We need a wheeled DC load bank for our battery and rectifier test crews. They use it to prove a source under a known resistive load, with the heat blown away as hot air. The sources are rated 150 kW at 400 V DC, so it must take that for hours, plus 440 V for a few minutes. Load steps no coarser than 2 kW, please. Halls reach 45 °C. All the hot air should leave at the back, since people work at the front.

It has to fit a patch 1.2 m square and pass under 2.4 m, counting everything that sticks out and the wheels turned any way. Keep it under 400 kg; it gets rolled about and sometimes lifted by crane. The crews bring two single-core cables, 20 to 29 mm thick with M12 lugs, which lie on the floor, and an ordinary 230 V, 10 A cord with an IEC C13 plug. A source can push 10 kA into a fault. With the cabinet shut it must meet IP20, with nothing live or turning in reach of a finger. If air fails or something overheats, it must shed the load by itself, even if one power switching device sticks, and it must never restart on its own.

We expect to sell about 60 a year, in the middle of the market: sensible cost, but not the cheapest. Anything that blows or burns out must be replaceable on site with hand tools. How it's made and who supplies the parts is up to you.

## Design

## What 150 kW asks for

At 400 V the current is 150,000 / 400 = 375 A and the resistance 1.067 ohm. At 440 V it becomes 412 A and 181 kW, which sets the short overload. Every watt leaves as warm air. With 2.2 m³/s the rise is 150 / (2.2 × 1.2 × 1.0) = 57 K, or 150 / (2.2 × 1.11 × 1.0) = 61 K in the thinner air of a 45 °C hall, which gives an outlet near 106 °C. That figure decides most of the layout.

Ten steps of 1, 2, 2, 5, 10, 10, 20, 20, 30 and 50 kW reach every whole kilowatt up to 150 with ten latching buttons.

## Three ducts, one above another

I split the heaters into three 50 kW cassettes, each with a duct 560 wide and 470 high. Side by side they need 3 × 560 = 1680 mm; in line, at 518 each, 1554 mm. Both exceed the 1.2 m patch. Stacked at a pitch of 584 they fit a frame 850 wide, 900 deep and 1900 high.

Each cassette has its own 400 mm fan. One fan of equal area would be about 690 mm across, and the outermost heaters would lie nearly 790 mm from its axis, with only about 160 mm between fan outlet and fins to spread the air.

The fans sit ahead of the heaters in a sheet bulkhead and push. At the rear they would pull, with their motors in 106 °C air. Air enters through three windows in each side, passes behind the switchgear and leaves at the rear. The window mesh is about 67% open, giving 0.52 m² and 4.2 m/s.

## Heaters that are safe to touch with air

Open resistance coils are light and cheap, but they put 400 V in a dusty air stream, where one loose screw can bridge it. I use sheathed elements: resistance wire in compacted oxide inside a 16 mm stainless 304 tube. Fifty-eight give 2.5 kW, two give 2 kW and one gives 1 kW.

A 2.5 kW tube is heated over 508 mm, so it sheds 2500 / (π × 1.6 × 50.8) = 9.8 W/cm². Bare, at a generous 100 W/m²K, it would run 980 K above the air. So four tubes share a stack of 99 steel fins with about 1.66 m² of surface, which cuts the flux to 6 kW/m². The tubes lie in four separate lanes, out of each other's hot wake. The fine pack serves the four smallest steps, so each of its five elements has fins of its own. I estimate the hottest sheath at 430 °C in 25 °C air.

Each pack is fixed at the right wall. On the left its tubes slide in 17 mm holes as they grow: 560 × 17e-6 × 400 = about 4 mm.

## Carrying 375 A past a person's hands

Cables rise through the floor, are gripped by an acetal cleat sized for 20 to 29 mm, and reach M12 studs behind a small locked hatch. Clear polycarbonate guards cover the terminals and the bars ahead of the breaker.

The main copper bars are 40 × 5. Beside a cable hole a terminal bar keeps (40 − 13.5) × 5 = 132 mm², or 2.8 A/mm². The 30 × 5 risers run at 2.5 A/mm²; beside their bolt holes 95 mm² is left, but there the current is already passing into the next piece. Each step has its own fuse and sealed DC contactor. The breaker is rated 20 kA and the fuses 25 kA, against a possible 10 kA.

## Shedding the load twice

One chain passes through three air switches, fifteen thermostats behind the packs, a cabinet thermostat and the meter's voltage limits. When it opens, the breaker's undervoltage release opens both poles, and a separate permit contactor drops all step contactors. A stuck step contactor leaves the breaker; a stuck breaker leaves the contactors. The chain can be made again only with every step button out, and the breaker is reset by hand.

## A frame that stands without its skin

Service needs the door, sides and rear open, so a folded shell would lose its strength just when people lean on it. A welded frame of 50 × 2 square tube carries everything instead. At an estimated 345 kg, four castors carry 345 / 4 = 86 kg each on a level floor. If the cabinet rocks on two opposite corners, each takes 345 / 2 = 173 kg, or 400 / 2 = 200 kg at the mass limit. Castors with wheels 32 wide, rated 150 kg, would be overloaded there, so these have wheels 36 wide and are rated 200 kg. Four eyes of 220 kg take a crane's spreader.

Welded frames scatter by a millimetre or two. Panels therefore have 8 mm holes for M5 screws, and picked shims take up the bulkhead's width.

## Making sixty a year

Sixty sets do not repay tools for most cabinet parts. Sheet is laser cut or turret punched and folded, with common bend radii. Tube and angle are sawn, drilled and welded, then powder coated. Copper is laser cut, then tinned, or nickel plated beside the heaters.

Fins differ: the fourteen shared packs alone use 14 × 99 × 60 = 83,000 a year, so these are press-tool parts with drawn collars. They are nickel plated and brazed to the tubes in a furnace.

I buy the fans, castors, breaker, contactors, fuses, meter, buttons, thermostats, insulators, hinges and warning plates.

## Order of assembly

1. Weld and coat the frame; fit floor, castors and eyes.
2. Shim and bolt in the bulkhead, then fit the runners.
3. Fill, swage and test elements, braze their fins, build the cassettes and slide them in from the rear.
4. Fit fans and air switches, then the switchgear plate, equipped on the bench.
5. Hang the door and hatch, and complete the wiring and earthing.
6. Fit heat shields, sides, rear and roof, then test insulation, interlocks and full load.

## Check against the brief

- **150 kW for hours, halls at 45 °C:** to be tested. I expect sheaths near 450 °C and up to about 145 °C locally behind the packs, where the thermostats open at 180 °C.
- **440 V for minutes:** to be tested; the sheath load rises to 11.8 W/cm². The meter's upper limit is 450 V, as one of 440 V would trip the bank whenever the source drifts higher. The meter's error of 0.5% of its 500 V range takes 2.5 V of the 10 V between; the other 7.5 V, or 1.7%, are for the source's drift. The heaters must be tested up to 450 V. In a 45 °C hall the air behind the packs may then reach 45 + (145 − 45) × (450 / 400)² = 172 °C, so the test must also show that no thermostat opens.
- **Steps of 2 kW or finer:** met, 1 kW.
- **Hot air at the back only:** met for the outlets, which are all at the rear; a little warm air can leak through the 2 mm gaps round the panels, so those behind the bulkhead still need a seal, which isn't in the model yet.
- **Patch 1.2 m square:** met, about 0.93 × 1.0 m over key, stop button and swung brake pedals.
- **Under 2.4 m:** met, 2091 mm over the eyes.
- **Under 400 kg:** met by estimate. The first estimate is 300 kg; summing the pieces gives about 345 kg.
- **Rolling and crane lifting:** lifting met with a spreader, as even two eyes would carry 173 kg each against 220. Rolling met, as even two opposite castors would carry 173 kg each against 200.
- **Cables and cord:** M12 studs and a C14 inlet, met; the cleat's grip is to be tested.
- **10 kA fault:** breaking capacity met by the ratings of breaker and fuses. A fault ahead of the breaker can be cleared only by the source's own protection, so that part stays open until the buyer confirms that every source has it.
- **IP20 and finger reach:** met. The rear slots are 10 wide. The side mesh passes a circle of 12.1, so it stops the 12.5 ball; a finger that gets in finds nothing live within 80 mm, and the fans have guards.
- **Shedding and no self-restart:** met by the circuit; to be proved at the interlock test.
- **Hand-tool service:** met for fuses, which come out at the front. Met for heaters too: with both side panels, their heat shields and the links off, a pack unscrews and slides out to the right, while its cassette stays in place. One failed element costs a whole pack. Met also for contactors, which unscrew from the front, and for fans, which unbolt and come out to the left with both side panels off, as their right-hand bolts are reached from the right.
- **Middle-market cost:** not costed; parts and labour must be priced for sixty sets a year before release.

One weak spot could hurt someone. The rear screens get about as hot as the outlet air and need clear space. Two yellow plates, 400 × 46, are screwed on between them. They warn of the heat and tell the crews to fence off the space behind during a test and until the screens have cooled, as an emergency stop halts the fans too. The others are open too. Air is slower behind the fan hubs, so sheaths there must be measured. The wire and oxide pass through the brazing furnace, so resistance and insulation must be measured again after it, and the braze needs a cycling test. Tapped collars in the 2 mm plate have walls of only 1 mm, so their stripping torque must be compared with the screws' tightening torque before release.

Next, measure at 450 V, the most at which the bank runs, how much the air behind it warms, to place the fence for a 45 °C hall. Its distance is still missing, on the plates and in the model that follows, and release waits for it.

design.py (build123d, millimetres) builds the pieces and their assembly, and ends with product, the parts list, where each made piece names the folder of its shop programs. Part 1 of 5:

FILE: design.py
"""Forced-air DC resistive load bank: 150 kW at 400 V, in ten steps."""
import math
from collections import defaultdict, namedtuple
from itertools import pairwise

from build123d import *


RIGHT, BACK, UP = Vector(1, 0, 0), Vector(0, 1, 0), Vector(0, 0, 1)
LEFT, FRONT, DOWN = Vector(-1, 0, 0), Vector(0, -1, 0), Vector(0, 0, -1)


def both(v):
    return [-v, v]


def grid(us, vs):
    return [(u, v) for v in vs for u in us]


def row(count, pitch, middle=0):
    return [middle + (k - (count - 1) / 2) * pitch for k in range(count)]


def polar(r, angle):
    return r * math.cos(math.radians(angle)), r * math.sin(math.radians(angle))


# ================================================================ sizes
VOLTS = 400
STEPS_KW = [50, 30, 20, 20, 10, 10, 5, 2, 2, 1]  # along the switchgear plate from the left; the buttons run from the smallest step up
# 58 elements of 64 ohm, two of 80 and one of 160 make 1.067 ohm in parallel, which draws 375 A.
# By estimate, three fans move 2.2 m3/s from the side windows to the rear, and 150 kW warm it by 57 K.

# Stock and fasteners
THIN, SKIN, PLATE = 1, 1.5, 2
SHIELD_T, FLOOR_T = 0.8, 1.2  # sheets that carry nothing
PITCH = {3: 0.5, 4: 0.7, 5: 0.8, 6: 1, 8: 1.25, 10: 1.5, 12: 1.75, 22: 1}
CLEAR = {3: 3.4, 4: 4.5, 5: 5.5, 6: 6.6, 8: 9, 10: 11, 12: 13.5}
HEXAGON = {5: (8, 3.5, 4.7), 6: (10, 4, 5.2), 8: (13, 5.3, 6.8), 10: (16, 6.4, 8.4), 12: (18, 7.5, 10.8)}  # flats, head, nut
WASHER = {5: (11, 1), 6: (14, 1.6), 8: (18, 1.6), 10: (22, 2), 12: (28, 2.5)}  # captive: across, thick
PAN_HEAD = {3: (5.6, 2.4), 4: (8, 3.1), 4.2: (8, 3.5), 4.8: (9.1, 4), 5: (9.5, 3.7)}
CLINCH = {3: (4.2, 6.3, 1.5), 4: (5.4, 7.9, 2), 5: (6.4, 8.7, 2), 6: (8.7, 11, 4)}  # shank, body, height
DRAWN, DRAWN_STAINLESS = {3: 1, 4: 1.5, 5: 2}, {5: 1.8, 6: 2, 8: 2}  # the height of a tapped collar that is drawn from plate
FLOAT_HOLE = 8  # for M5 screws into the welded frame, under a flange or washer: 1.5 of float each way
PILOT = {4.2: 3.3, 4.8: 3.8}
RIVET_HOLE = {4: 6, 5: 7}
LUG = 1.5  # the room for a ring lug under its nut; lugs are 0.8 to 3 thick, and the nut goes on only when its lead is laid
BIG_PASS, SMALL_PASS = 60, 28  # holes for grommets

# Frame
WIDTH, DEPTH, HEIGHT, BASE = 850, 900, 1900, 140
TUBE, WALL, TUBE_R = 50, 2, 4
TOP, MID = BASE + HEIGHT, BASE + HEIGHT / 2
POST_X, POST_Y, RAIL_Z = (WIDTH - TUBE) / 2, (DEPTH - TUBE) / 2, (HEIGHT - TUBE) / 2
OPEN_W, OPEN_D, OPEN_H = WIDTH - 2 * TUBE, DEPTH - 2 * TUBE, HEIGHT - 2 * TUBE
FACE_Y = -DEPTH / 2
TIER = 584
TIERS, TIER_ZS, TIER_GAPS = row(3, TIER), row(3, TIER, MID), row(2, TIER, MID)
BEARER, ANGLE, ANGLE_T, VENT, CAP_T = 30, 30, 5, 4, 6  # inner members, weld vents and post caps
POST_L, POST_Z = HEIGHT - CAP_T, MID - CAP_T / 2
UPRIGHT_X, UPRIGHT_Y = OPEN_W / 2 + TUBE_R, -44  # the angle's corner
SHIM_T, SHIM_W, SHIM_L = 2, 20, 1540  # picked from 0.5 to 4, to suit the frame as welded and coated
BAFFLE_H, BAFFLE_NOTCH = 65, 6  # closes the bulkhead to floor and roof
EYE_D, EYE_WIRE, EYE_H, EYE_COLLAR, EYE_SHANK, EYE_TURN = 50, 10, 51, 25, 22, 40  # JIS B 1168 M12
EYE_NUT_FLATS, EYE_NUT_H = 19, 10  # DIN 929 M12

# Castors
CASTOR_AT, CASTOR_PLATE, CASTOR_T, PAD, PAD_T = 368, 90, 3, 100, 10
CASTOR_BOLTS, CASTOR_H = grid(row(2, 71), row(2, 71)), BASE - PAD_T
WHEEL_D, WHEEL_W, RIM_D, AXLE_D, FORK_GAP = 100, 36, 74, 10, 40
TRAIL, FORK_TOP, PEDAL_PIVOT, SWIVEL_TURNS = 46, 107, (94, 96), (44, 78)

# Skin
GAP, FOLD, DOOR_FOLD, REAR_FOLD, SCREW_IN = 2, 15, 20, 9, 15
PANEL_W, PANEL_D, PANEL_H = OPEN_W - 2 * GAP, OPEN_D - 2 * GAP, OPEN_H - 2 * GAP
CLIP_T, CLIP_W, CLIP_REACH, CLIP_DROP, CLIP_FOOT, CLIP_TIP = 2, 50, 30, 26, 44, 7  # welded in while screwed to a template of their panel
CLIP_ZS, ROOF_CLIP_YS = both(735), both(250)
REST_ZS, SHIELD_TAB = both(245), 200  # clips without screws back the side panels' long edges, between the heat shields' tabs
WINDOW_Y, WINDOW_W, WINDOW_H, WINDOW_R = -227, 244, 528, 25
MESH_T, MESH_W, MESH_H, MESH_PITCH = 1, 270, 564, 17
MESH_OPENING = [(7, 0), (0, 12), (-7, 0), (0, -12)]  # stops the 12.5 ball of IP20
CLAMP_EDGE = 25  # a plain margin behind the panel
MESH_ROWS = [(along, row(15 - k % 2, MESH_PITCH)) for k, along in enumerate(row(37, MESH_PITCH * math.sin(math.radians(60))))]
EXHAUST_W, EXHAUST_H, EXHAUST_R, SCREEN_W, SCREEN_H, SCREEN_CORNER = 540, 440, 10, 616, 530, 6  # rear outlets
SLOT_L, SLOT_W, SLOT_WEB = 40, 10, 3
SLOT_XS, SLOT_YS = row(12, SLOT_L + SLOT_WEB), row(33, SLOT_W + SLOT_WEB)
SCREEN_SCREWS = grid(both(297), row(3, 210))
WARNING_W, WARNING_H, WARNING_SCREWS = 400, 46, grid(both(185), [0])  # plates between the rear screens
FLOOR_SCREWS, FLOOR_LAP, FLOOR_PASSES = both(160), 40, [(-225, -345), *grid(both(45), [-362])]

# Door and hatch
HINGE, HINGE_T, HINGE_HOLES, KNUCKLE_D, HINGE_PIN = 40, 5, 25, 9.6, 4
DOOR_HINGES = row(3, 780, MID)
HATCH_Z, HATCH_W, HATCH_H = 420, 550, 380
HATCH_HINGES = row(2, 280, HATCH_Z)
LOCK_X, LOCK_L, LOCK_FLATS, FLAT_PLAY = -250, 16, 20, 0.5
LOCK_GRIP, CAM_T, CAM_REACH, CAM_RAMP = 17, 2.5, 26, 1
KEY_T, KEY_W, KEY_IN, LOCK_PLAY = 2, 7, 7, 0.2
RIM_LIP, RIM_FOOT, RIM_L = 9, 17, 520  # the hatch shuts on three Z strips
RIB_X, RIB_L, RIB_W, RIB_H, RIB_FOOT = 318, 1700, 28, 15, 11
DEVICE_HOLE, BEZEL_D, BEZEL_H, BUTTON_D, STROKE = 22.6, 29, 13, 22, 4  # coated, the hole lies within 22.3 +0.4
STEP_BUTTONS = grid(row(5, 120), (1472, 1372))
POWER_AT, FAN_AT, BUZZER_AT, STOP_AT = grid(row(4, 120), [1572])
BUTTONS = [*STEP_BUTTONS, POWER_AT, FAN_AT, STOP_AT]
BLOCK_H, BLOCK_ENTRY = 42, 34  # contact blocks
METER_Z, METER, METER_CASE, METER_CUTOUT, METER_DEPTH = 1706, 72, 67.4, 68.4, 62  # coated, the cutout lies within 68 +0.7
SWITCH_Y, SWITCH_HOLES, PLUNGER_DROP, PLUNGER_STROKE, OVERTRAVEL = -415, grid(both(17), [0]), 38, 5, 1  # door switches
HATCH_SWITCH = (-225, HATCH_Z + HATCH_H / 2 + 20)
SHELF_W, SHELF_LIP, SHELF_FOOT = 50, 12, 25  # the bracket of the hatch's switch
BOND_ZS, HATCH_BOND_X, STUD_FLANGE = (660, 420), 235, 2  # earth studs at both hinges

# Bulkhead and fans
BULKHEAD_Y, BULKHEAD_FOLD, BULKHEAD_BOLT_Y = -80, 32, -61
BULKHEAD_BOLTS = [z + dz for z in TIER_ZS for dz in both(170)]
FAN_D, FAN_RING, FAN_FLANGE, FAN_HUB, FAN_LEAD = 400, 410, 470, 104, 20
FAN_BOLT_AT, FAN_TAP, FAN_TAP_H = 220, polar(201.5, -35), 24  # the tap feels the suction in the fan's throat
FAN_BOLTS = grid(both(FAN_BOLT_AT), both(FAN_BOLT_AT))
FAN_RAIL_Z, FAN_RAIL_L, FAN_RAIL_FOOT, FAN_RAIL_H = 235, 740, 28, 35  # on two rails a fan, the wall's first mode is 35 Hz; the fans turn at 23
AIR_X, AIR_Z, AIR_D, AIR_H, AIR_EARS, AIR_PORT, AIR_GLAND = 305, -222, 82, 56, both(51), (-56, 14), (58, 36)
SPIGOT_D = 6  # on air switch and fan, for soft hose of bore 5
BAY_X, TIE_BAR_L, SHORT_BAR_L, TIE_BAR_W, HAT_H, HAT_FOOT = 335, 450, 140, 20, 45, 22  # cable bars
TIE_SLOT, TIE_SLOT_XS = (4, 9), row(6, 22)  # for ties round cables that cross a short bar
TIE_PAIR = both(6)  # a loom is tied to a plate through two such slots
BULKHEAD_PASSES = [(-BAY_X, TIER_GAPS[1]), (180, TIER_GAPS[0]), (180, TIER_GAPS[1])]  # step leads, returns, thermostats

# Cassettes
DUCT_X, DUCT_Z, CASSETTE_Z = 280, 235, 250
CASSETTE_FRONT, CASSETTE_REAR = BULKHEAD_Y + 3, POST_Y + BEARER / 2 + THIN  # the gap at the bulkhead bleeds cool air over the links
CASSETTE_L, CASSETTE_Y = CASSETTE_REAR - CASSETTE_FRONT, (CASSETTE_REAR + CASSETTE_FRONT) / 2
BEARER_DROP, RUNNER_X, CASSETTE_SCREWS = CASSETTE_Z + PLATE + BEARER / 2, 258, both(150)
RAIL_NOTCH = CASSETTE_Z - FAN_RAIL_Z + FAN_RAIL_FOOT + GAP  # the front corners pass the fan rails
BOND_Y, BOND_DROP = 100, 130
RUNNER_LIP, RUNNER_TAB_W, RUNNER_TAB_H = 14, 30, 28
PACK_Y, PACK_PITCH, TUBE_STEP, TUBES, FINE_TUBES = 230, 88, 24, 4, 5
TUBE_LANE, TUBE_LANES = 18, (2, 0, 3, 1)  # from the front, each tube of a pack takes a lane of its own, out of the hot wake of those ahead
PACK_ZS, PACK_SCREWS, PACK_FLANGE_L, PACK_WINDOW_L = row(5, PACK_PITCH), both(80), 178, 142
FIN_T, FIN_PITCH, FINS, FIN_PLAY = 0.25, 5.5, 99, 0.15  # the plated stack slides onto its sheaths by hand, and the braze fills the gap of 0.07
FIN_STACK = (FINS - 1) * FIN_PITCH + FIN_T
Fin = namedtuple("Fin", "length h tab")
PACK_FIN, SINGLE_FIN = Fin(112, 82, 40), Fin(44, 38, 12)  # only elements that are switched together share their fins
SHEATH_D, SHEATH_BORE, SHEATH_L, SHEATH_LEAD_IN = 16, 13.5, 600, 0.5
RAW_SHEATH_D, RAW_SHEATH_WALL = 17.2, 1.2  # filled at this size, then swaged down, which compacts the oxide and locks the coil in the middle
WELD_PLAY, SLIDE_PLAY, CEMENT_PLAY = 0.3, 1, 0.4
BUSH_IN, BUSH_OUT, BUSH_NOSE_D, BUSH_NOSE = 10, 12, 10, 5  # creepage from pin to sheath: 7.7 over the sealed nose, 12 outside
PIN_D, CORE_D, COLLAR_D, COLLAR_T = 5, 6.5, 8, 3
PIN_IN, PIN_OUT, PIN_THREAD_FROM, PIN_KNURL, PIN_CHAMFER = 36, 33, 21, (5, 16), 0.5
PIN_X, LINK_X = SHEATH_L / 2 - BUSH_IN, SHEATH_L / 2 + BUSH_OUT
COIL_WATTS, COIL_WIRE, COIL_L, HEATED_L, WIRE_OHM_MM = (2500, 2000, 1000), 0.45, 524, 2 * (PIN_X - PIN_IN), 0.00145
HEAT = {"Sheath": 430, **{f"Coil {watts} W": 770 for watts in COIL_WATTS}}  # deg C of the hottest, estimated for full load in air of 25
FINE_WATTS = (2500, 2500, 2000, 2000, 1000)  # the top pack holds the four smallest steps, with its strongest elements in front, in the cool air
LINK_T, SPINE_Y, SPINE_W, FINGER_W, FINGER_HOLE = 2, 145, 24, 15, 7  # a pin may stand 1 off its place
THERMOSTAT_HOLE, THERMOSTAT_EARS, THERMOSTAT_TAB = 16, both(12), 17
THERMOSTATS, THERMOSTAT_STEM, THERMOSTAT_THREAD = grid([370], PACK_ZS), 150, 7  # a stem stands in the heated air behind the middle of each pack
THERMOSTAT_TIES = [(y + 42, z + PACK_PITCH / 2) for y, z in THERMOSTATS]
RIDGE_Y, RIDGE_L, RIDGE_H = 170, 260, 28
RIDGE_TIES, RIDGE_SLOT, RIDGE_WEB = row(3, 120, RIDGE_Y), (8, 4), 5
SLING_AT, SLING_HOLE, SLING_LUG = (210, CASSETTE_Z + 10), 14, 40  # over the centre of a cassette's 32 kg

# Switchgear plate
GEAR_Y, GEAR_W, GEAR_H, GEAR_FOLD = -290, 680, OPEN_H - 8, 35
GEAR_BEARER_ZS, GEAR_SCREW_XS = row(2, OPEN_H - BEARER, MID), row(3, 320)
LEDGE_XS, GEAR_SLING = both(280), (1700, 20)  # the equipped plate hangs by a hole in each fold, and lands on two ledges
Bearer = namedtuple("Bearer", "name z xs tie")  # two more bearers back the plate's middle, and reach round its folds to the front posts
BREAKER_BEARER, FUSE_BEARER = MID_BEARERS = Bearer("Breaker bearer", 900, (*both(90), *both(300)), -205), Bearer("Fuse bearer", 1290, row(4, 180, -15), -100)
WEB_T, WEB_W, WEB_DROP, WEB_FOLD, WEB_ARM, WEB_CLEAR = 4, 40, 18, 26, 24, 5  # 200 N on a fuse move the plate by under 1
BREAKER_Z, BREAKER_W, BREAKER_H, BREAKER_RISE = 934, 140, 257, 50
POLE_XS, POLE_Z, BREAKER_SCREWS, TOGGLE_PIVOT, TOGGLE_LEAN = both(45), 113.5, grid(both(22.5), both(100)), 68, 20
NOSE_W, NOSE_H, NOSE_Z, NOSE_GAP = 70, 94, -8, 3
SHOULDER_H, RELEASE_ENTRY, SHROUD_SCREWS = 70, (80, -10, 30), grid(both(12), [118])
BRACKET_W, BRACKET_H, BRACKET_Z, BRACKET_SCREWS = 156, 520, 800, (-230, 70, 230)
BAR_T, BAR_W, NECK_W, SUPPORT_H, INSERT_L = 5, 40, 30, 30, 12
RISER_KNEE, STRAP_KNEE, STRAP_TAIL = 32, 35, 10
TERMINAL_END, TERMINAL_SUPPORTS = 470, (570, 740)
TERMINAL_HOLES = (TERMINAL_END + 20, TERMINAL_END + 60)  # bar end 40, for M12 lugs
UNIT_XS, FUSE_Z, CONTACTOR_Z, LEAD_PASS_Z = row(10, 60, 15), 1250, 1385, 1480
FUSE_STUD, FUSE_SCREWS, BLADE_RISE = 50, both(12.5), 38  # NH00 base
PLUS_Z, PLUS_SUPPORTS = 1190, (-225, POLE_XS[0], 255)
MINUS_Z, SHUNT_BOLTS, SHUNT_T, SHUNT_TAPS = 1115, 100, 10, grid(both(32), [-12])
SHUNT_X = POLE_XS[1] + SHUNT_BOLTS / 2
SENSE_FUSES_AT, SENSE_FUSE_SCREWS = (135, 1015), grid(both(25), [0])  # just under the shunt
VOLTS_FUSES_AT, VOLTS_TAPS = (0, 665), grid(POLE_XS, TERMINAL_SUPPORTS[:1])  # between the terminal bars, ahead of the breaker
MINUS_SUPPORTS, RETURN_XS = (POLE_XS[1] + SHUNT_BOLTS, 265), row(3, 28, 205)
Contactor = namedtuple("Contactor", "name d h stud pitch strap")
HEAVY, LIGHT = Contactor("Heavy", 48, 72, 8, 26, 24), Contactor("Light", 40, 58, 5, 18, 18)
CONTACTORS = [HEAVY if kw > 20 else LIGHT for kw in STEPS_KW]
CONTACTOR_SCREWS, COIL_ENTRY = [(-22, -21), (22, 21)], (-23, 27, 14)
RAIL_X, RAIL_L, RAIL_H, RAIL_ZS, RAIL_SCREWS = -70, 420, 7.5, (1810, 1635), row(3, 175)
TRUNK, TRUNK_X, TRUNK_L, TRUNK_ZS, TRUNK_SLOT = 40, -10, 560, (1910, 1710, 1530), 20
SIDE_TRUNK_X, SIDE_TRUNK_Z, SIDE_TRUNK_L = 292, 1725, 430
WAY = 5  # the pitch of terminal blocks
Housing = namedtuple("Housing", "half entry")  # rail devices: half their height, and the wire entries over the rail
MODULAR, SOCKET, BLOCKS = Housing(42, 20), Housing(36, 12), Housing(22, 12)
RAIL_DEVICES = [{"Run-on timer": [-182], "Permit contactor": [-155], "Relay": [-122, -92], "Auxiliary breaker": [-59], "Fan contactor": [-23], "Fuse holder": row(5, 18, 40), "End stop": [-195.5, 89.5]},
                {"Terminal strip": [-160], "Supply terminals": [-40], "Field terminals": [70], "End stop": [-234.5, -85.5, -54.5, -25.5, 25.5, 114.5]}]
TRANSFORMER_AT, TRANSFORMER_SCREWS = (200, RAIL_ZS[0]), grid(both(38), both(48))
BAY_THERMOSTAT_AT = (-60, 1950)
INLET_AT, INLET_W, INLET_H = (-225, 480), 70, 54
INLET_CUTOUT, INLET_SCREWS = (27.5, 20), grid(both(20), [0])  # IEC 60320 C14
EARTH_Z, EARTH_W, EARTH_WAYS, EARTH_BOLT_X = 320, 25, row(2, 24, -255), -210
MAIN_EARTH = (EARTH_BOLT_X, GEAR_BEARER_ZS[0])  # the earth bar, 125 mm2, runs down to a stud on the frame
RETURN_BAR, LEAD_BAR = (227, 960), (15, 1555)
CLEAT_AT, CLEAT_L, CLEAT_W, CLEAT_H, CLEAT_VEE, CLEAT_SCREWS = (0, 290), 160, 20, 44, 22, grid(both(10), [0])  # at 2 N m a screw it grips two load cables of 20 to 29
CLEAT_RISE = BREAKER_RISE + SUPPORT_H + BAR_T  # the cables' backs lie level with the palms of their lugs, so they run straight
CLEAT_BAR_T, CLEAT_BAR_W, CLEAT_LIP, CLEAT_FOOT, CLEAT_BASE, CLEAT_FEET = 3, 40, 22, 28, 70, grid(both(CLEAT_L / 2 + 16), both(25))
CORD_D, CORD_CLIP_AT = 7, (-150, 390)  # holds the auxiliary cord
GEAR_PASSES = [BULKHEAD_PASSES[1], (220, 1600)]  # returns, field wiring
SUPPLY_PASSES = [(-40, 1570), (-295, 530), INLET_AT]  # to the terminals, to the earth bar, into the inlet's box
SMALL_PASSES = [*grid(UNIT_XS, [LEAD_PASS_Z]), *SUPPLY_PASSES]
UPRIGHT_TIES = {"rim": grid([GEAR_W / 2 - 18], (1440, 1300, 1160, 1020)), "supply": [(-45, 1450), *grid([-150], (1150, 1010)), *grid([-260], (745, 600))], "earth": [(-295, 455)],
                "fans": grid([GEAR_PASSES[1][0]], (1680, 1885)), "thermostats": [(195, 1502)]}
LEVEL_TIES = {"shelf": grid((260, 175), [BREAKER_Z + RELEASE_ENTRY[1]]), "comb": grid(row(2, 72, -226), [LEAD_BAR[1] + 10]),
              "volts": [(130, 862)], "fans": [(130, 1566)], "thermostats": [(150, 1592)]}
BRACKET_TIE = (POLE_XS[1], 780)
LOOM_D, LOOM_X, LOOM_CLIP_ZS, CLIP_ARM = 16, -326, (1190, 1340, 1490), 16
GUARD_T, GUARD_R, PILLAR_THREAD = 3, 8, 15
Guard = namedtuple("Guard", "x z w h rise pillars")
UPPER_GUARD = Guard(5, 1283, 620, 434, 100, grid((-235, 245), (1080, 1445)))
HOOD_T, HOOD_W, HOOD_H, HOOD_FOOT = 2, 162, 125, 20  # two folded guards shut in the bars ahead of the breaker
BAR_HOOD, TERMINAL_HOOD, CABLE_SLOT = (596, 842), (335, 594), (32, 118)  # the lower one comes off through the hatch
BAR_HOOD_SCREWS, TERMINAL_HOOD_SCREWS = grid(both(92), (630, 800)), grid(both(92), (360, 515))


def bend_radius(t):
    """Inside: one punch folds all the sheet, and bars bend on their thickness."""
    return max(t, PLATE)


def setback(t):
    return bend_radius(t) + t


def hat_feet(x, z, crown, dzs=(0,)):
    return [(x + dx, z + dz) for dx, dz in grid(both(crown / 2 + HAT_FOOT / 2 + 1), dzs)]


def trunk_screws(length):
    return both(length / 2 - 70)


def guard_fixings(guard):
    return [(x - guard.x, z - guard.z) for x, z in guard.pillars]


def hinge_holes(axis_x, zs, side):
    return [(axis_x + side * HINGE_HOLES / 2, z + dz) for z in zs for dz in both(HINGE_HOLES / 2)]


def panel_screws(width):
    return [*grid(both(width / 2 - SCREW_IN), CLIP_ZS), *grid([0], both(OPEN_H / 2 - SCREW_IN))]


def around(centres, offsets):
    return [(x + dx, z + dz) for x, z in centres for dx, dz in offsets]


def about(level, spots):
    """Places on an upright face, measured from a height."""
    return [(x, z - level) for x, z in spots]


# M5 screws in the switchgear plate, by the thickness that they clamp
FOOT_SCREWS = {PLATE: [*hat_feet(0, BRACKET_Z, BRACKET_W, BRACKET_SCREWS), *hat_feet(*RETURN_BAR, SHORT_BAR_L), *around([SENSE_FUSES_AT], SENSE_FUSE_SCREWS),
                       *around([TRANSFORMER_AT], TRANSFORMER_SCREWS), *around(grid([TRUNK_X], TRUNK_ZS), grid(trunk_screws(TRUNK_L), [0])),
                       *around([(SIDE_TRUNK_X, SIDE_TRUNK_Z)], grid([0], trunk_screws(SIDE_TRUNK_L)))],
               THIN: around(grid([RAIL_X], RAIL_ZS), grid(RAIL_SCREWS, [0])), CLEAT_BAR_T: around([CLEAT_AT], CLEAT_FEET)}
INLET_FEET = hat_feet(*INLET_AT, INLET_W)
PLATE_SCREWS = [*grid(GEAR_SCREW_XS, GEAR_BEARER_ZS), *((x, bearer.z) for bearer in MID_BEARERS for x in bearer.xs)]
THROUGH_BRACKET = grid(BREAKER_BEARER.xs[:2], [BREAKER_BEARER.z])  # these also clamp the feet of the breaker's bracket
BASE_SCREWS = around(grid(UNIT_XS, [FUSE_Z]), grid([0], FUSE_SCREWS))
COIL_SCREWS = around(grid(UNIT_XS, [CONTACTOR_Z]), CONTACTOR_SCREWS)
LOOM_SCREWS, LEAD_BAR_SCREWS = grid([LOOM_X + CLIP_ARM], LOOM_CLIP_ZS), hat_feet(*LEAD_BAR, TIE_BAR_L)
PLATE_SUPPORTS = [*grid(PLUS_SUPPORTS, [PLUS_Z]), *grid((POLE_XS[1], *MINUS_SUPPORTS), [MINUS_Z])]
DOOR_NUTS = [*hinge_holes(-OPEN_W / 2, DOOR_HINGES, 1), *hinge_holes(HATCH_W / 2, HATCH_HINGES, 1)]
HATCH_NUTS, POST_NUTS = hinge_holes(HATCH_W / 2, HATCH_HINGES, -1), hinge_holes(-OPEN_W / 2, DOOR_HINGES, -1)
DOOR_SCREWS = grid([OPEN_W / 2 - SCREW_IN], DOOR_HINGES)
FANS = grid([0], TIER_ZS)
RUNNER_SCREWS = around(FANS, grid(both(RUNNER_X), [-BEARER_DROP]))
BAY_BARS = [(x, z) for x in both(BAY_X) for z in TIER_ZS]
AIR_SCREWS = around(FANS, [(AIR_X, AIR_Z + dz) for dz in AIR_EARS])

# ================================================================ features
CUT, MIDDLE = Mode.SUBTRACT, ((0, 0),)


def pull(sketch, plane, start, end, mode):
    """Extrudes a sketch between two levels over a plane, into the part that is being built."""
    extrude(plane.offset(min(start, end)) * sketch.sketch, abs(end - start), dir=plane.z_dir, mode=mode)


def slab(w, h, start, end, at=MIDDLE, r=0, mode=Mode.ADD, plane=Plane.XY):
    """An extruded rectangle at each spot, with corners of radius r."""
    with BuildSketch() as sketch:
        with Locations(*at):
            RectangleRounded(w, h, r) if r else Rectangle(w, h)
    pull(sketch, plane, start, end, mode)


def disc(d, start, end, at=MIDDLE, mode=Mode.ADD, plane=Plane.XY):
    with BuildSketch() as sketch:
        with Locations(*at):
            Circle(d / 2)
    pull(sketch, plane, start, end, mode)


def hexagon(flats, start, end, at=MIDDLE, mode=Mode.ADD, plane=Plane.XY):
    with BuildSketch() as sketch:
        with Locations(*at):
            RegularPolygon(flats / 2, 6, major_radius=False)
    pull(sketch, plane, start, end, mode)


def outline(corners):
    """A polygon; a third number rounds that corner."""
    with BuildSketch() as sketch:
        Polygon(*[corner[:2] for corner in corners], align=None)
        for u, v, r in (corner for corner in corners if len(corner) == 3):
            fillet(sketch.vertices().sort_by_distance((u, v, 0))[0], r)
    return sketch


def prism(corners, start, end, mode=Mode.ADD, plane=Plane.XY):
    pull(outline(corners), plane, start, end, mode)


def turned(corners, axis=Axis.Z, plane=Plane.XZ, mode=Mode.ADD):
    revolve(plane * outline(corners).sketch, axis, mode=mode)


def holes(d, at=MIDDLE, start=-10, end=10, plane=Plane.XY):
    disc(d, start, end, at, CUT, plane)


def collars(d, at, back, heights=DRAWN):
    """Tapped holes in plate, whose metal is drawn out under its back face: 0.5 to 1 diameter of thread."""
    disc(d + PLATE, back - heights[d], back, at)
    holes(d, at, back - heights[d], back + PLATE)


def tie_slots(upright=(), level=()):
    """A pair of slots at each place where an upright or a level loom is tied."""
    for size, pair, spots in ((TIE_SLOT, grid(TIE_PAIR, [0]), upright), (TIE_SLOT[::-1], grid([0], TIE_PAIR), level)):
        if spots:
            slab(*size, -PLATE, BREAKER_RISE, around(spots, pair), mode=CUT)


def strip(path, t, start, end, plane=Plane.XZ):
    """Sheet that is folded square along this middle line."""
    points, r = [Vector(p) for p in path], bend_radius(t)
    lefts = [UP.cross(b - a).normalized() * t / 2 for a, b in pairwise(points)]
    sides = []
    for side in (1, -1):
        bends = [(*tuple(p + (a + b) * side)[:2], r if side * a.cross(b).Z > 0 else r + t) for p, (a, b) in zip(points[1:], pairwise(lefts))]
        sides += [tuple(points[0] + lefts[0] * side)[:2], *bends, tuple(points[-1] + lefts[-1] * side)[:2]][::side]
    prism(sides, start, end, plane=plane)


def flange(way, reach, length, depth, t, middle=(0, 0)):
    """Folds an edge of a sheet that lies under z = 0 down, or up if the depth is negative; reach is to the outer face."""
    strip([(reach - setback(t) - t, -t / 2), (reach - t / 2, -t / 2), (reach - t / 2, -depth)], t, *both(length / 2), Plane(middle, way, way.cross(UP)))


def pan(w, h, depth):
    """A panel with all four edges folded down."""
    bends = 2 * setback(SKIN)
    slab(w - bends, h - bends, -SKIN, 0)
    for way, across, along in ((RIGHT, w, h), (LEFT, w, h), (BACK, h, w), (FRONT, h, w)):
        flange(way, across / 2, along - bends, depth, SKIN)


def hat(crown, height, foot, length, t):
    """Stands on z = 0, with its feet along x."""
    half = [(crown / 2 + foot, t / 2), ((crown - t) / 2, t / 2), ((crown - t) / 2, height - t / 2)]
    strip([*half, *[(-u, v) for u, v in reversed(half)]], t, *both(length / 2))


def lips(crown, height, length, depth, t):
    """Folds both open ends of a hat's crown down."""
    for way in (FRONT, BACK):
        flange(way, length / 2 + setback(t), crown - 2 * setback(t), depth, t, (0, 0, height))


def tube(size, length, plane=Plane.YZ):
    slab(size, size, *both(length / 2), r=TUBE_R, plane=plane)
    slab(size - 2 * WALL, size - 2 * WALL, *both(length / 2), r=TUBE_R - WALL, mode=CUT, plane=plane)


# ================================================================ frame
def make_post():
    with BuildPart() as post:
        tube(TUBE, POST_L, Plane.XY)
    return post.part


def make_hinge_post():
    with BuildPart() as post:
        tube(TUBE, POST_L, Plane.XY)
        holes(RIVET_HOLE[5], around([(POST_X, -POST_Z)], POST_NUTS), 0, TUBE, Plane.XZ)
    return post.part


def make_rear_post():
    with BuildPart() as post:
        tube(TUBE, POST_L, Plane.XY)
        holes(RIVET_HOLE[5], about(POST_Z, grid([0], TIER_ZS)), 0, TUBE, Plane.XZ)  # for the heat shield
    return post.part


def make_rail(length, d, spots):
    with BuildPart() as rail:
        tube(TUBE, length)
        holes(d, spots, -TUBE, 0)  # in the underside
    return rail.part


def make_cross_sill():
    return make_rail(OPEN_W, RIVET_HOLE[5], grid(FLOOR_SCREWS, [0]))


def make_side_sill():
    return make_rail(OPEN_D, RIVET_HOLE[5], grid(FLOOR_SCREWS, [0]))


def make_head_rail():
    return make_rail(OPEN_W, RIVET_HOLE[4], around([(SIDE_TRUNK_X, SWITCH_Y + POST_Y)], SWITCH_HOLES))


def make_cross_rail():
    return make_rail(OPEN_W, VENT, MIDDLE)


def make_side_rail():
    return make_rail(OPEN_D, VENT, [(OPEN_D / 4, 0)])


def make_rear_bearer():
    with BuildPart() as bearer:
        tube(BEARER, OPEN_W)
        holes(RIVET_HOLE[5], grid(both(RUNNER_X), [0]), 0, BEARER)
        holes(RIVET_HOLE[5], grid(CASSETTE_SCREWS, [0]), -BEARER, 0, Plane.XZ)
    return bearer.part


def make_plate_bearer():
    with BuildPart() as bearer:
        tube(BEARER, 2 * POST_X)
        holes(RIVET_HOLE[5], grid(GEAR_SCREW_XS, [0]), 0, BEARER, Plane.XZ)
    return bearer.part


def make_mid_bearer(bearer):
    """A level web whose fold, at y = 0, is tapped for the switchgear plate. Its arms pass round the plate's folds and butt on the front posts."""
    edge, post, tab = setback(WEB_T) + WEB_T, -OPEN_D / 2 - GEAR_Y - PLATE, GEAR_W / 2 - WEB_ARM
    inner, back, tip = GEAR_W / 2 + WEB_CLEAR, GEAR_FOLD - PLATE + WEB_CLEAR, WIDTH / 2 - FOLD - WEB_CLEAR
    half = [(inner - 3 * WEB_CLEAR, edge), (inner - 3 * WEB_CLEAR, back, 4), (inner, back, 4), (inner, 0), (tip - WEB_ARM, post), (tip, post),
            (inner + WEB_ARM, 0), (inner + WEB_ARM, back + WEB_ARM, WEB_ARM), (tab, back + WEB_ARM), (tab - WEB_W, WEB_W)]
    with BuildPart() as web:
        prism([*half, *[(-u, *rest) for u, *rest in reversed(half)]], -WEB_T, 0)
        flange(FRONT, 0, 2 * tab, WEB_T - WEB_FOLD, WEB_T)
        slab(*RIDGE_SLOT, -WEB_T, 0, [(bearer.tie, WEB_W - RIDGE_WEB - RIDGE_SLOT[1] / 2)], mode=CUT)
        holes(5, grid(bearer.xs, [WEB_DROP - WEB_T]), plane=Plane.XZ)
    return web.part


def make_breaker_bearer():
    return make_mid_bearer(BREAKER_BEARER)


def make_fuse_bearer():
    return make_mid_bearer(FUSE_BEARER)


def make_upright():
    with BuildPart() as upright:
        prism([(0, 0), (ANGLE, 0), (ANGLE, ANGLE_T), (ANGLE_T, ANGLE_T), (ANGLE_T, ANGLE), (0, ANGLE)], *both(OPEN_H / 2))
        holes(5, about(MID, grid([UPRIGHT_Y - BULKHEAD_BOLT_Y], BULKHEAD_BOLTS)), plane=Plane.YZ)
        holes(5, grid([POST_X - UPRIGHT_X], TIERS), plane=Plane.XZ)
        holes(6, [(UPRIGHT_Y - BULKHEAD_BOLT_Y, z + BOND_DROP) for z in TIERS], plane=Plane.YZ)  # for the cassettes' earth leads, on the right, where z points down
    return upright.part


def make_shim():
    """One strip serves behind the bulkhead's left fold and behind each heat shield's front fold."""
    with BuildPart() as shim:
        slab(SHIM_L, SHIM_W, *both(SHIM_T / 2))
        holes(CLEAR[6], [(z - MID, 0) for z in BULKHEAD_BOLTS + TIER_ZS])
    return shim.part


def make_ledge():
    """Welded under the lower plate bearer, whose front face is x = 0; the switchgear plate slides up its ramp."""
    seat = (OPEN_H - GEAR_H) / 2
    with BuildPart() as ledge:
        prism([(-BEARER, -16), (45, -16, 3), (45, 0), (30, seat), (0, seat), (0, 0), (-BEARER, 0)], -CAP_T, 0)
    return ledge.part


def make_baffle():
    """Its corners are notched for the folds of roof and bulkhead."""
    narrow, notch = OPEN_W - 2 * BAFFLE_NOTCH, FOLD + 1
    with BuildPart() as baffle:
        slab(OPEN_W, TUBE - GAP - notch, -PLATE, 0, [(0, (TUBE - GAP + notch) / 2)])
        slab(narrow, BAFFLE_H - 2 * PLATE, -PLATE, 0, [(0, BAFFLE_H / 2 + PLATE)])
        flange(FRONT, 0, narrow, DOOR_FOLD, PLATE)
    return baffle.part


def make_post_cap():
    with BuildPart() as cap:
        slab(TUBE, TUBE, -CAP_T, 0, r=TUBE_R)
        holes(CLEAR[12])
    return cap.part


def make_castor_pad():
    with BuildPart() as pad:
        slab(PAD, PAD, -PAD_T, 0, r=6)
        holes(8, CASTOR_BOLTS)
    return pad.part


def make_panel_clip():
    """Its foot is welded to a tube at x = 0; it reaches round the panel's fold to the back of the panel's face."""
    half = CLIP_T / 2
    with BuildPart() as clip:
        strip([(half, -CLIP_FOOT), (half, half - CLIP_DROP), (CLIP_REACH - half, half - CLIP_DROP), (CLIP_REACH - half, -SKIN - half), (CLIP_TIP, -SKIN - half)], CLIP_T, *both(CLIP_W / 2))
        collars(5, [(SCREW_IN, 0)], -SKIN - CLIP_T)
    return clip.part


# ================================================================ skin
def make_side_panel():
    with BuildPart() as panel:
        pan(PANEL_D, PANEL_H, FOLD)
        slab(WINDOW_W, WINDOW_H, -SKIN, 0, grid([WINDOW_Y], TIERS), WINDOW_R, CUT)
        holes(FLOAT_HOLE, panel_screws(OPEN_D))
    return panel.part


def perforated(blank, opening, spots):
    return Face(blank.wire(), [Pos(spot) * opening.wire() for spot in spots])


def make_intake_mesh():
    with BuildSketch() as blank:
        with Locations((CLAMP_EDGE / 2, 0)):
            Rectangle(MESH_W + CLAMP_EDGE, MESH_H)
    opening = outline(MESH_OPENING)
    with BuildPart() as mesh:
        extrude(perforated(blank, opening, [(x, y) for y, across in MESH_ROWS for x in across]), MESH_T, dir=DOWN)
    return mesh.part


def make_rear_panel():
    with BuildPart() as panel:
        pan(PANEL_W, PANEL_H, REAR_FOLD)
        slab(EXHAUST_W, EXHAUST_H, -SKIN, 0, grid([0], TIERS), EXHAUST_R, CUT)
        holes(FLOAT_HOLE, panel_screws(OPEN_W))
        holes(PILOT[4.2], [*around(grid([0], TIERS), SCREEN_SCREWS), *around(grid([0], row(2, TIER)), WARNING_SCREWS)])
    return panel.part


def make_exhaust_screen():
    with BuildSketch() as blank:
        Rectangle(SCREEN_W, SCREEN_H)
        chamfer(blank.vertices(), SCREEN_CORNER)
    with BuildSketch() as opening:
        Rectangle(SLOT_L, SLOT_W)
    with BuildPart() as screen:
        extrude(perforated(blank, opening, grid(SLOT_XS, SLOT_YS)), MESH_T, dir=UP)
        holes(CLEAR[4], SCREEN_SCREWS)
    return screen.part


def make_roof():
    with BuildPart() as roof:
        pan(PANEL_W, PANEL_D, FOLD)
        holes(FLOAT_HOLE, grid(both(OPEN_W / 2 - SCREW_IN), ROOF_CLIP_YS))
    return roof.part


def make_floor():
    between_pads = 2 * (CASTOR_AT - PAD / 2 - 8)
    with BuildPart() as floor:
        slab(OPEN_W + 2 * FLOOR_LAP, between_pads, -FLOOR_T, 0, r=3)
        slab(between_pads, OPEN_D + 2 * FLOOR_LAP, -FLOOR_T, 0, r=3)
        holes(FLOAT_HOLE, [*grid(both(POST_X), FLOOR_SCREWS), *grid(FLOOR_SCREWS, both(POST_Y))])
        holes(BIG_PASS, FLOOR_PASSES)
    return floor.part


# ================================================================ door and hatch
def make_door():
    with BuildPart() as door:
        pan(PANEL_W, PANEL_H, DOOR_FOLD)
        slab(HATCH_W, HATCH_H, -SKIN, 0, [(0, HATCH_Z - MID)], mode=CUT)
        slab(NOSE_W + 2 * NOSE_GAP, NOSE_H + 2 * NOSE_GAP, -SKIN, 0, [(0, BREAKER_Z + NOSE_Z - MID)], mode=CUT)
        slab(METER_CUTOUT, METER_CUTOUT, -SKIN, 0, [(0, METER_Z - MID)], mode=CUT)  # cutout for a 72 meter
        holes(DEVICE_HOLE, about(MID, [*BUTTONS, BUZZER_AT]))  # holes for 22 mm devices
        holes(CLINCH[5][0], about(MID, DOOR_NUTS))
        holes(FLOAT_HOLE, about(MID, DOOR_SCREWS))
    return door.part


def make_door_rib():
    with BuildPart() as rib:
        hat(RIB_W, RIB_H, RIB_FOOT, RIB_L, SKIN)
        holes(PILOT[4.8], [(0, LOOM_CLIP_ZS[0] - MID)], 0, RIB_H)
    return rib.part


def make_rim(length):
    """Its foot lies on the door's back; its lip reaches over the edge of the opening, x = 0, behind the hatch's fold."""
    web = 1 + SKIN / 2
    with BuildPart() as rim:
        strip([(RIM_FOOT, SKIN / 2), (web, SKIN / 2), (web, FOLD - SKIN / 2), (-RIM_LIP, FOLD - SKIN / 2)], SKIN, *both(length / 2))
    return rim.part


def make_hatch_rim():
    return make_rim(RIM_L)


def make_lock_rim():
    return make_rim(HATCH_H)


def make_switch_bracket():
    reach = SWITCH_Y - FACE_Y - SKIN
    with BuildPart() as bracket:
        strip([(SHELF_LIP, PLATE / 2), (PLATE / 2 - reach, PLATE / 2), (PLATE / 2 - reach, SHELF_FOOT)], PLATE, *both(SHELF_W / 2), Plane.YZ)
        holes(CLINCH[4][0], SWITCH_HOLES)
    return bracket.part


def make_hatch():
    with BuildPart() as hatch:
        pan(HATCH_W - 2 * GAP, HATCH_H - 2 * GAP, FOLD)
        holes(DEVICE_HOLE, [(LOCK_X, 0)])
        slab(2, 14, -SKIN, 0, around([(LOCK_X, 0)], grid(both((LOCK_FLATS + FLAT_PLAY) / 2 + 1), [0])))  # flats keep the lock from turning
        holes(CLINCH[5][0], about(HATCH_Z, HATCH_NUTS))
    return hatch.part


# ================================================================ bulkhead, runners, shields
def make_bulkhead():
    with BuildPart() as bulkhead:
        slab(2 * (UPRIGHT_X - setback(SKIN)) - SHIM_T, PANEL_H, -SKIN, 0, [(SHIM_T / 2, 0)])
        for way, reach in ((LEFT, UPRIGHT_X - SHIM_T), (RIGHT, UPRIGHT_X)):
            flange(way, reach, PANEL_H, BULKHEAD_FOLD, SKIN)
        for d, spots in ((FAN_RING + 2, FANS), (CLEAR[6], around(FANS, FAN_BOLTS)), (BIG_PASS, BULKHEAD_PASSES), (PILOT[4.2], AIR_SCREWS), (CLEAR[5], RUNNER_SCREWS)):
            holes(d, about(MID, spots))
        holes(FLOAT_HOLE, [(z - MID, BULKHEAD_Y - BULKHEAD_BOLT_Y) for z in BULKHEAD_BOLTS], *both(POST_X), Plane.YZ)
        holes(CLEAR[8], [(z - BOND_DROP, BULKHEAD_Y - BULKHEAD_BOLT_Y) for z in TIERS], 0, POST_X, Plane.YZ)
    return bulkhead.part


def make_fan_rail():
    """An angle across the bulkhead's back that carries two of a fan's nuts; y = 0 is the outer face of its web."""
    with BuildPart() as rail:
        strip([(-FAN_RAIL_FOOT, PLATE / 2), (-PLATE / 2, PLATE / 2), (-PLATE / 2, FAN_RAIL_H)], PLATE, *both(FAN_RAIL_L / 2), Plane.YZ)
        holes(CLINCH[6][0], grid(both(FAN_BOLT_AT), [FAN_BOLT_AT - FAN_RAIL_Z]))
    return rail.part


def make_bay_bar():
    """Spans between the webs of a fan's two rails; the leads are tied to it."""
    leg, crown = FAN_RAIL_Z - 1.5 * PLATE, HAT_H - PLATE / 2
    with BuildPart() as bar:
        strip([(leg, 12), (leg, crown), (-leg, crown), (-leg, 12)], PLATE, *both(TIE_BAR_W / 2))
    return bar.part


def make_right_runner():
    """The cassette slides on it; x = 0 is the line of its two screws."""
    front, rear, guide, inner = BULKHEAD_Y + SKIN, POST_Y + BEARER / 2 - 2, DUCT_X + 3 * PLATE - RUNNER_X, RUNNER_TAB_W / 2
    length, middle = rear - front - 2 * PLATE, (rear + front) / 2 + PLATE
    with BuildPart() as runner:
        slab(guide - 2 * PLATE + inner, length, -PLATE, 0, [((guide - inner) / 2 - PLATE, middle)])
        flange(RIGHT, guide, length - 2 * FAN_RAIL_H, -RUNNER_LIP, PLATE, (0, middle))
        flange(FRONT, -front, RUNNER_TAB_W, RUNNER_TAB_H, PLATE)
        holes(CLEAR[5], [(0, POST_Y)])
        holes(CLINCH[5][0], [(0, CASSETTE_Z - BEARER_DROP)], 0, -front, Plane.XZ)
    return runner.part


def make_left_runner():
    with BuildPart() as runner:
        mirror(make_right_runner(), Plane.YZ)
    return runner.part


def make_heat_shield():
    """Spans from the upright to the rear post; its notches pass the side panel's clips."""
    front, rear, notch = UPRIGHT_Y + SHIM_T, OPEN_D / 2, 2 * (CLIP_REACH + 2)
    with BuildPart() as shield:
        slab(rear - front - 2 * setback(SHIELD_T), PANEL_H, -SHIELD_T, 0, [((rear + front) / 2, 0)])
        for z in TIERS:
            flange(RIGHT, rear, SHIELD_TAB, ANGLE, SHIELD_T, (0, z))
        flange(LEFT, -front, PANEL_H, ANGLE, SHIELD_T)
        slab(notch, CLIP_W + 6, -SHIELD_T, 0, grid([rear], CLIP_ZS + REST_ZS), 2, CUT)
        slab(CLIP_W + 6, notch, -SHIELD_T, 0, grid([0], both(OPEN_H / 2)), 2, CUT)
        holes(FLOAT_HOLE, grid(TIERS, [UPRIGHT_X - POST_X]), front, rear, Plane.YZ)
    return shield.part


def make_tie_bar(crown=TIE_BAR_L, slots=()):
    with BuildPart() as bar:
        hat(crown, HAT_H, HAT_FOOT, TIE_BAR_W, PLATE)
        holes(CLEAR[5], hat_feet(0, 0, crown))
        if slots:
            slab(*TIE_SLOT, 0, HAT_H, grid(slots, [0]), mode=CUT)
    return bar.part


def make_short_tie_bar():
    return make_tie_bar(SHORT_BAR_L, TIE_SLOT_XS)


def make_cleat_bar():
    """Its crown is a channel, which bears the cleat's screws; its legs spread to the feet, against a pull on the cables."""
    flat = CLEAT_BAR_W - 2 * setback(CLEAT_BAR_T)
    half = [(CLEAT_BASE / 2, 0), (CLEAT_BASE / 2, CLEAT_LIP), (flat / 2, CLEAT_RISE - CLEAT_LIP), (flat / 2, CLEAT_RISE)]
    with BuildPart() as bar:
        hat(CLEAT_L, CLEAT_RISE, CLEAT_FOOT, CLEAT_BASE, CLEAT_BAR_T)
        prism([*half, *[(-u, v) for u, v in reversed(half)]], *both(CLEAT_L), Mode.INTERSECT, Plane.YZ)
        lips(CLEAT_L, CLEAT_RISE, flat, CLEAT_LIP, CLEAT_BAR_T)
        holes(CLEAR[5], CLEAT_FEET)
        holes(CLINCH[6][0], CLEAT_SCREWS, 0, CLEAT_RISE)
    return bar.part


def make_cable_cleat():
    """Its two vees press the load cables onto the cleat bar, y = 0; with no cables it is screwed right down."""
    vees = [corner for x in POLE_XS for corner in ((x - CLEAT_VEE, 0), (x, CLEAT_VEE, 8), (x + CLEAT_VEE, 0))]
    with BuildPart() as cleat:
        prism([(-CLEAT_L / 2, 0), *vees, (CLEAT_L / 2, 0), (CLEAT_L / 2, CLEAT_H, 8), (-CLEAT_L / 2, CLEAT_H, 8)], *both(CLEAT_W / 2))
        holes(CLEAR[6], CLEAT_SCREWS, -CLEAT_H, 0, Plane.XZ)
    return cleat.part


# ================================================================ cassettes and elements
def tube_spots(tubes):
    """Staggered over four lanes; the fine pack's single stacks lie in two rows."""
    zs = [row(TUBES, TUBE_LANE)[k] for k in TUBE_LANES] if tubes == TUBES else [both(PACK_PITCH / 4)[k % 2] for k in range(tubes)]
    return list(zip(row(tubes, TUBE_STEP), zs))


def rail_notches():
    slab(2 * FAN_RAIL_H, 2 * RAIL_NOTCH, *both(PLATE), grid([CASSETTE_FRONT], both(CASSETTE_Z)), mode=CUT)


def make_flange_plate():
    """The packs are screwed into its windows. Its ridge takes a sling and the steel ties of the thermostats' lead."""
    packs = grid([PACK_Y], PACK_ZS)
    with BuildPart() as side:
        slab(CASSETTE_L, 2 * CASSETTE_Z, 0, PLATE, [(CASSETTE_Y, 0)])
        slab(RIDGE_L, 2 * RIDGE_H, 0, PLATE, [(RIDGE_Y, CASSETTE_Z)])
        slab(*RIDGE_SLOT, 0, PLATE, grid(RIDGE_TIES, [CASSETTE_Z + RIDGE_H - RIDGE_WEB - RIDGE_SLOT[1] / 2]), mode=CUT)
        slab(PACK_WINDOW_L, PACK_FIN.h + GAP, 0, PLATE, packs, mode=CUT)
        rail_notches()
        tie_slots(THERMOSTAT_TIES)
        holes(SLING_HOLE, [SLING_AT])
        collars(5, around(packs, grid(PACK_SCREWS, [0])), 0, DRAWN_STAINLESS)
        collars(6, [(BOND_Y, -BOND_DROP)], 0, DRAWN_STAINLESS)
        collars(8, THERMOSTATS, 0, DRAWN_STAINLESS)
    return side.part

def make_guide_plate(top_tubes=TUBES):
    """The sheaths slide in its holes as they grow."""
    with BuildPart() as side:
        slab(CASSETTE_L, 2 * CASSETTE_Z, -SKIN, 0, [(CASSETTE_Y, 0)], 3)
        slab(SLING_LUG, 2 * RIDGE_H, -SKIN, 0, [(SLING_AT[0], CASSETTE_Z)], SLING_HOLE)
        rail_notches()
        holes(SLING_HOLE, [SLING_AT])
        holes(SHEATH_D + SLIDE_PLAY, [*around(grid([PACK_Y], PACK_ZS[:-1]), tube_spots(TUBES)), *around([(PACK_Y, PACK_ZS[-1])], tube_spots(top_tubes))])
    return side.part


def make_fine_guide_plate():
    return make_guide_plate(FINE_TUBES)


def make_cassette_lid():
    width, length, middle = 2 * (DUCT_X - setback(THIN)), CASSETTE_L - FAN_RAIL_H - setback(THIN), (0, CASSETTE_Y + (FAN_RAIL_H - setback(THIN)) / 2)
    with BuildPart() as lid:
        slab(width, length, -THIN, 0, [middle])
        for way in (LEFT, RIGHT):
            flange(way, DUCT_X, length, CASSETTE_Z - DUCT_Z - 1, THIN, middle)
        flange(BACK, CASSETTE_REAR, width, BEARER_DROP - DUCT_Z + 10, THIN)
        holes(CLEAR[5], grid(CASSETTE_SCREWS, [DUCT_Z - BEARER_DROP]), -CASSETTE_REAR, 0, Plane.XZ)
    return lid.part


def make_fins(fin, spots):
    """Each fin's collars are brazed to the sheaths and reach the next fin, and its tabs lock into it."""
    bore = SHEATH_D + FIN_PLAY
    with BuildPart() as stack:
        slab(fin.tab, FIN_T, 0, FIN_STACK, grid([0], both((fin.h - FIN_T) / 2)))
        disc(bore + 2 * FIN_T, 0, FIN_STACK, spots)
        with Locations(*[(0, 0, k * FIN_PITCH + FIN_T / 2) for k in range(FINS)]):
            Box(fin.length, fin.h, FIN_T)
        holes(bore, spots, 0, FIN_STACK)
    return stack.part


def make_fin_pack():
    return make_fins(PACK_FIN, tube_spots(TUBES))


def make_fine_fin_pack():
    """On one element alone, which so grows freely beside its cold neighbours."""
    return make_fins(SINGLE_FIN, MIDDLE)


def make_pack_flange(tubes=TUBES):
    with BuildPart() as plate:
        slab(PACK_FLANGE_L, PACK_PITCH - GAP, 0, PLATE, r=4)
        holes(SHEATH_D + WELD_PLAY, tube_spots(tubes))
        holes(CLEAR[5], grid(PACK_SCREWS, [0]))
    return plate.part


def make_fine_pack_flange():
    return make_pack_flange(FINE_TUBES)


def make_sheath():
    """As swaged."""
    with BuildPart() as sheath:
        disc(SHEATH_D, *both(SHEATH_L / 2))
        chamfer(sheath.edges().filter_by(GeomType.CIRCLE), SHEATH_LEAD_IN)
        holes(SHEATH_BORE, MIDDLE, *both(SHEATH_L / 2))
    return sheath.part


def make_coil():
    """The room of a helix of resistance wire, whose ends are pushed onto the pins and welded."""
    with BuildPart() as coil:
        disc(CORE_D + 2 * COIL_WIRE, 0, COIL_L)
        holes(CORE_D, MIDDLE, 0, COIL_L)
    return coil.part


def make_packing():
    """As compacted. The plugs that centre the pins for filling leave the seats of the bushes' noses."""
    with BuildPart() as packing:
        disc(SHEATH_BORE, *both(PIN_X + BUSH_NOSE))
        holes(CORE_D, MIDDLE, *both(PIN_X))
        holes(CORE_D + 2 * COIL_WIRE, MIDDLE, *both(COIL_L / 2))  # the oxide inside the helix is left out
        for end in both(1):
            holes(COLLAR_D, MIDDLE, end * PIN_X, end * (PIN_X - COLLAR_T))
            holes(BUSH_NOSE_D + CEMENT_PLAY, MIDDLE, end * PIN_X, end * (PIN_X + BUSH_NOSE))
    return packing.part


def make_terminal_pin():
    """The nut draws its collar against the bush, and a knurl in the bush's cement keeps it from turning."""
    with BuildPart() as pin:
        disc(CORE_D, -PIN_IN, 0)
        disc(COLLAR_D, -COLLAR_T, 0)
        disc(PIN_D, 0, PIN_OUT)
        rims = pin.edges().sort_by(Axis.Z)
        chamfer([rims[0], rims[-1]], PIN_CHAMFER)
    return pin.part


def make_end_bush():
    with BuildPart() as bush:
        disc(BUSH_NOSE_D, 0, BUSH_NOSE)
        disc(SHEATH_BORE - CEMENT_PLAY, BUSH_NOSE, BUSH_IN)
        disc(SHEATH_D, BUSH_IN, BUSH_IN + BUSH_OUT)
        rims = bush.edges().filter_by(GeomType.CIRCLE).sort_by(Axis.Z)
        chamfer([rims[0], rims[-1]], 0.5)
        holes(PIN_D + CEMENT_PLAY, MIDDLE, 0, BUSH_IN + BUSH_OUT)
    return bush.part


def make_comb(spots):
    """A spine with a finger along each row of pins, and a hole for the lead's bolt at its middle."""
    spine, zs = SPINE_Y - PACK_Y, sorted({z for _, z in spots})
    with BuildPart() as link:
        slab(SPINE_W, zs[-1] - zs[0] + FINGER_W, 0, LINK_T, [(spine, (zs[0] + zs[-1]) / 2)], 3)
        for level in zs:
            tip = max(y for y, z in spots if z == level) + FINGER_W / 2
            slab(tip - spine, FINGER_W, 0, LINK_T, [((tip + spine) / 2, level)], 3)
        holes(FINGER_HOLE, spots)
        holes(CLEAR[6], [(spine, 0)])
    return link.part


def make_link(packs):
    return make_comb(around(grid([0], row(packs, PACK_PITCH)), tube_spots(TUBES)))


def make_fine_common_link():
    return make_comb([*around(grid([0], PACK_ZS[:-1]), tube_spots(TUBES)), *around([(0, PACK_ZS[-1])], tube_spots(FINE_TUBES))])


def make_pair_link():
    return make_comb(tube_spots(FINE_TUBES)[:2])


# ================================================================ switchgear plate and bars
def make_switchgear_plate():
    guards = [*UPPER_GUARD.pillars, *BAR_HOOD_SCREWS, *TERMINAL_HOOD_SCREWS]
    tapped = {5: [*sum(FOOT_SCREWS.values(), INLET_FEET), *BASE_SCREWS, *LOOM_SCREWS, CORD_CLIP_AT, *grid(EARTH_WAYS, [EARTH_Z]), *guards],
              4: COIL_SCREWS, 3: around([BAY_THERMOSTAT_AT], grid(THERMOSTAT_EARS, [0]))}
    plain = {CLEAR[5]: LEAD_BAR_SCREWS, FLOAT_HOLE: PLATE_SCREWS, CLEAR[10]: [*PLATE_SUPPORTS, (EARTH_BOLT_X, EARTH_Z)],
             THERMOSTAT_HOLE: [BAY_THERMOSTAT_AT], SMALL_PASS: SMALL_PASSES, BIG_PASS: GEAR_PASSES}
    with BuildPart() as plate:
        slab(GEAR_W - 2 * setback(PLATE), GEAR_H, -PLATE, 0)
        for way in (LEFT, RIGHT):
            flange(way, GEAR_W / 2, OPEN_H - 2 * BEARER - 10, GEAR_FOLD, PLATE)
        holes(SLING_HOLE, [(GEAR_SLING[0] - MID, -GEAR_SLING[1])], *both(GEAR_W / 2), Plane.YZ)
        slab(32, 32, -PLATE, 0, about(MID, [MAIN_EARTH]), mode=CUT)
        tie_slots(*(about(MID, sum(ties.values(), [])) for ties in (UPRIGHT_TIES, LEVEL_TIES)))
        for d, spots in plain.items():
            holes(d, about(MID, spots))
        for d, spots in tapped.items():
            collars(d, about(MID, spots), -PLATE)
    return plate.part
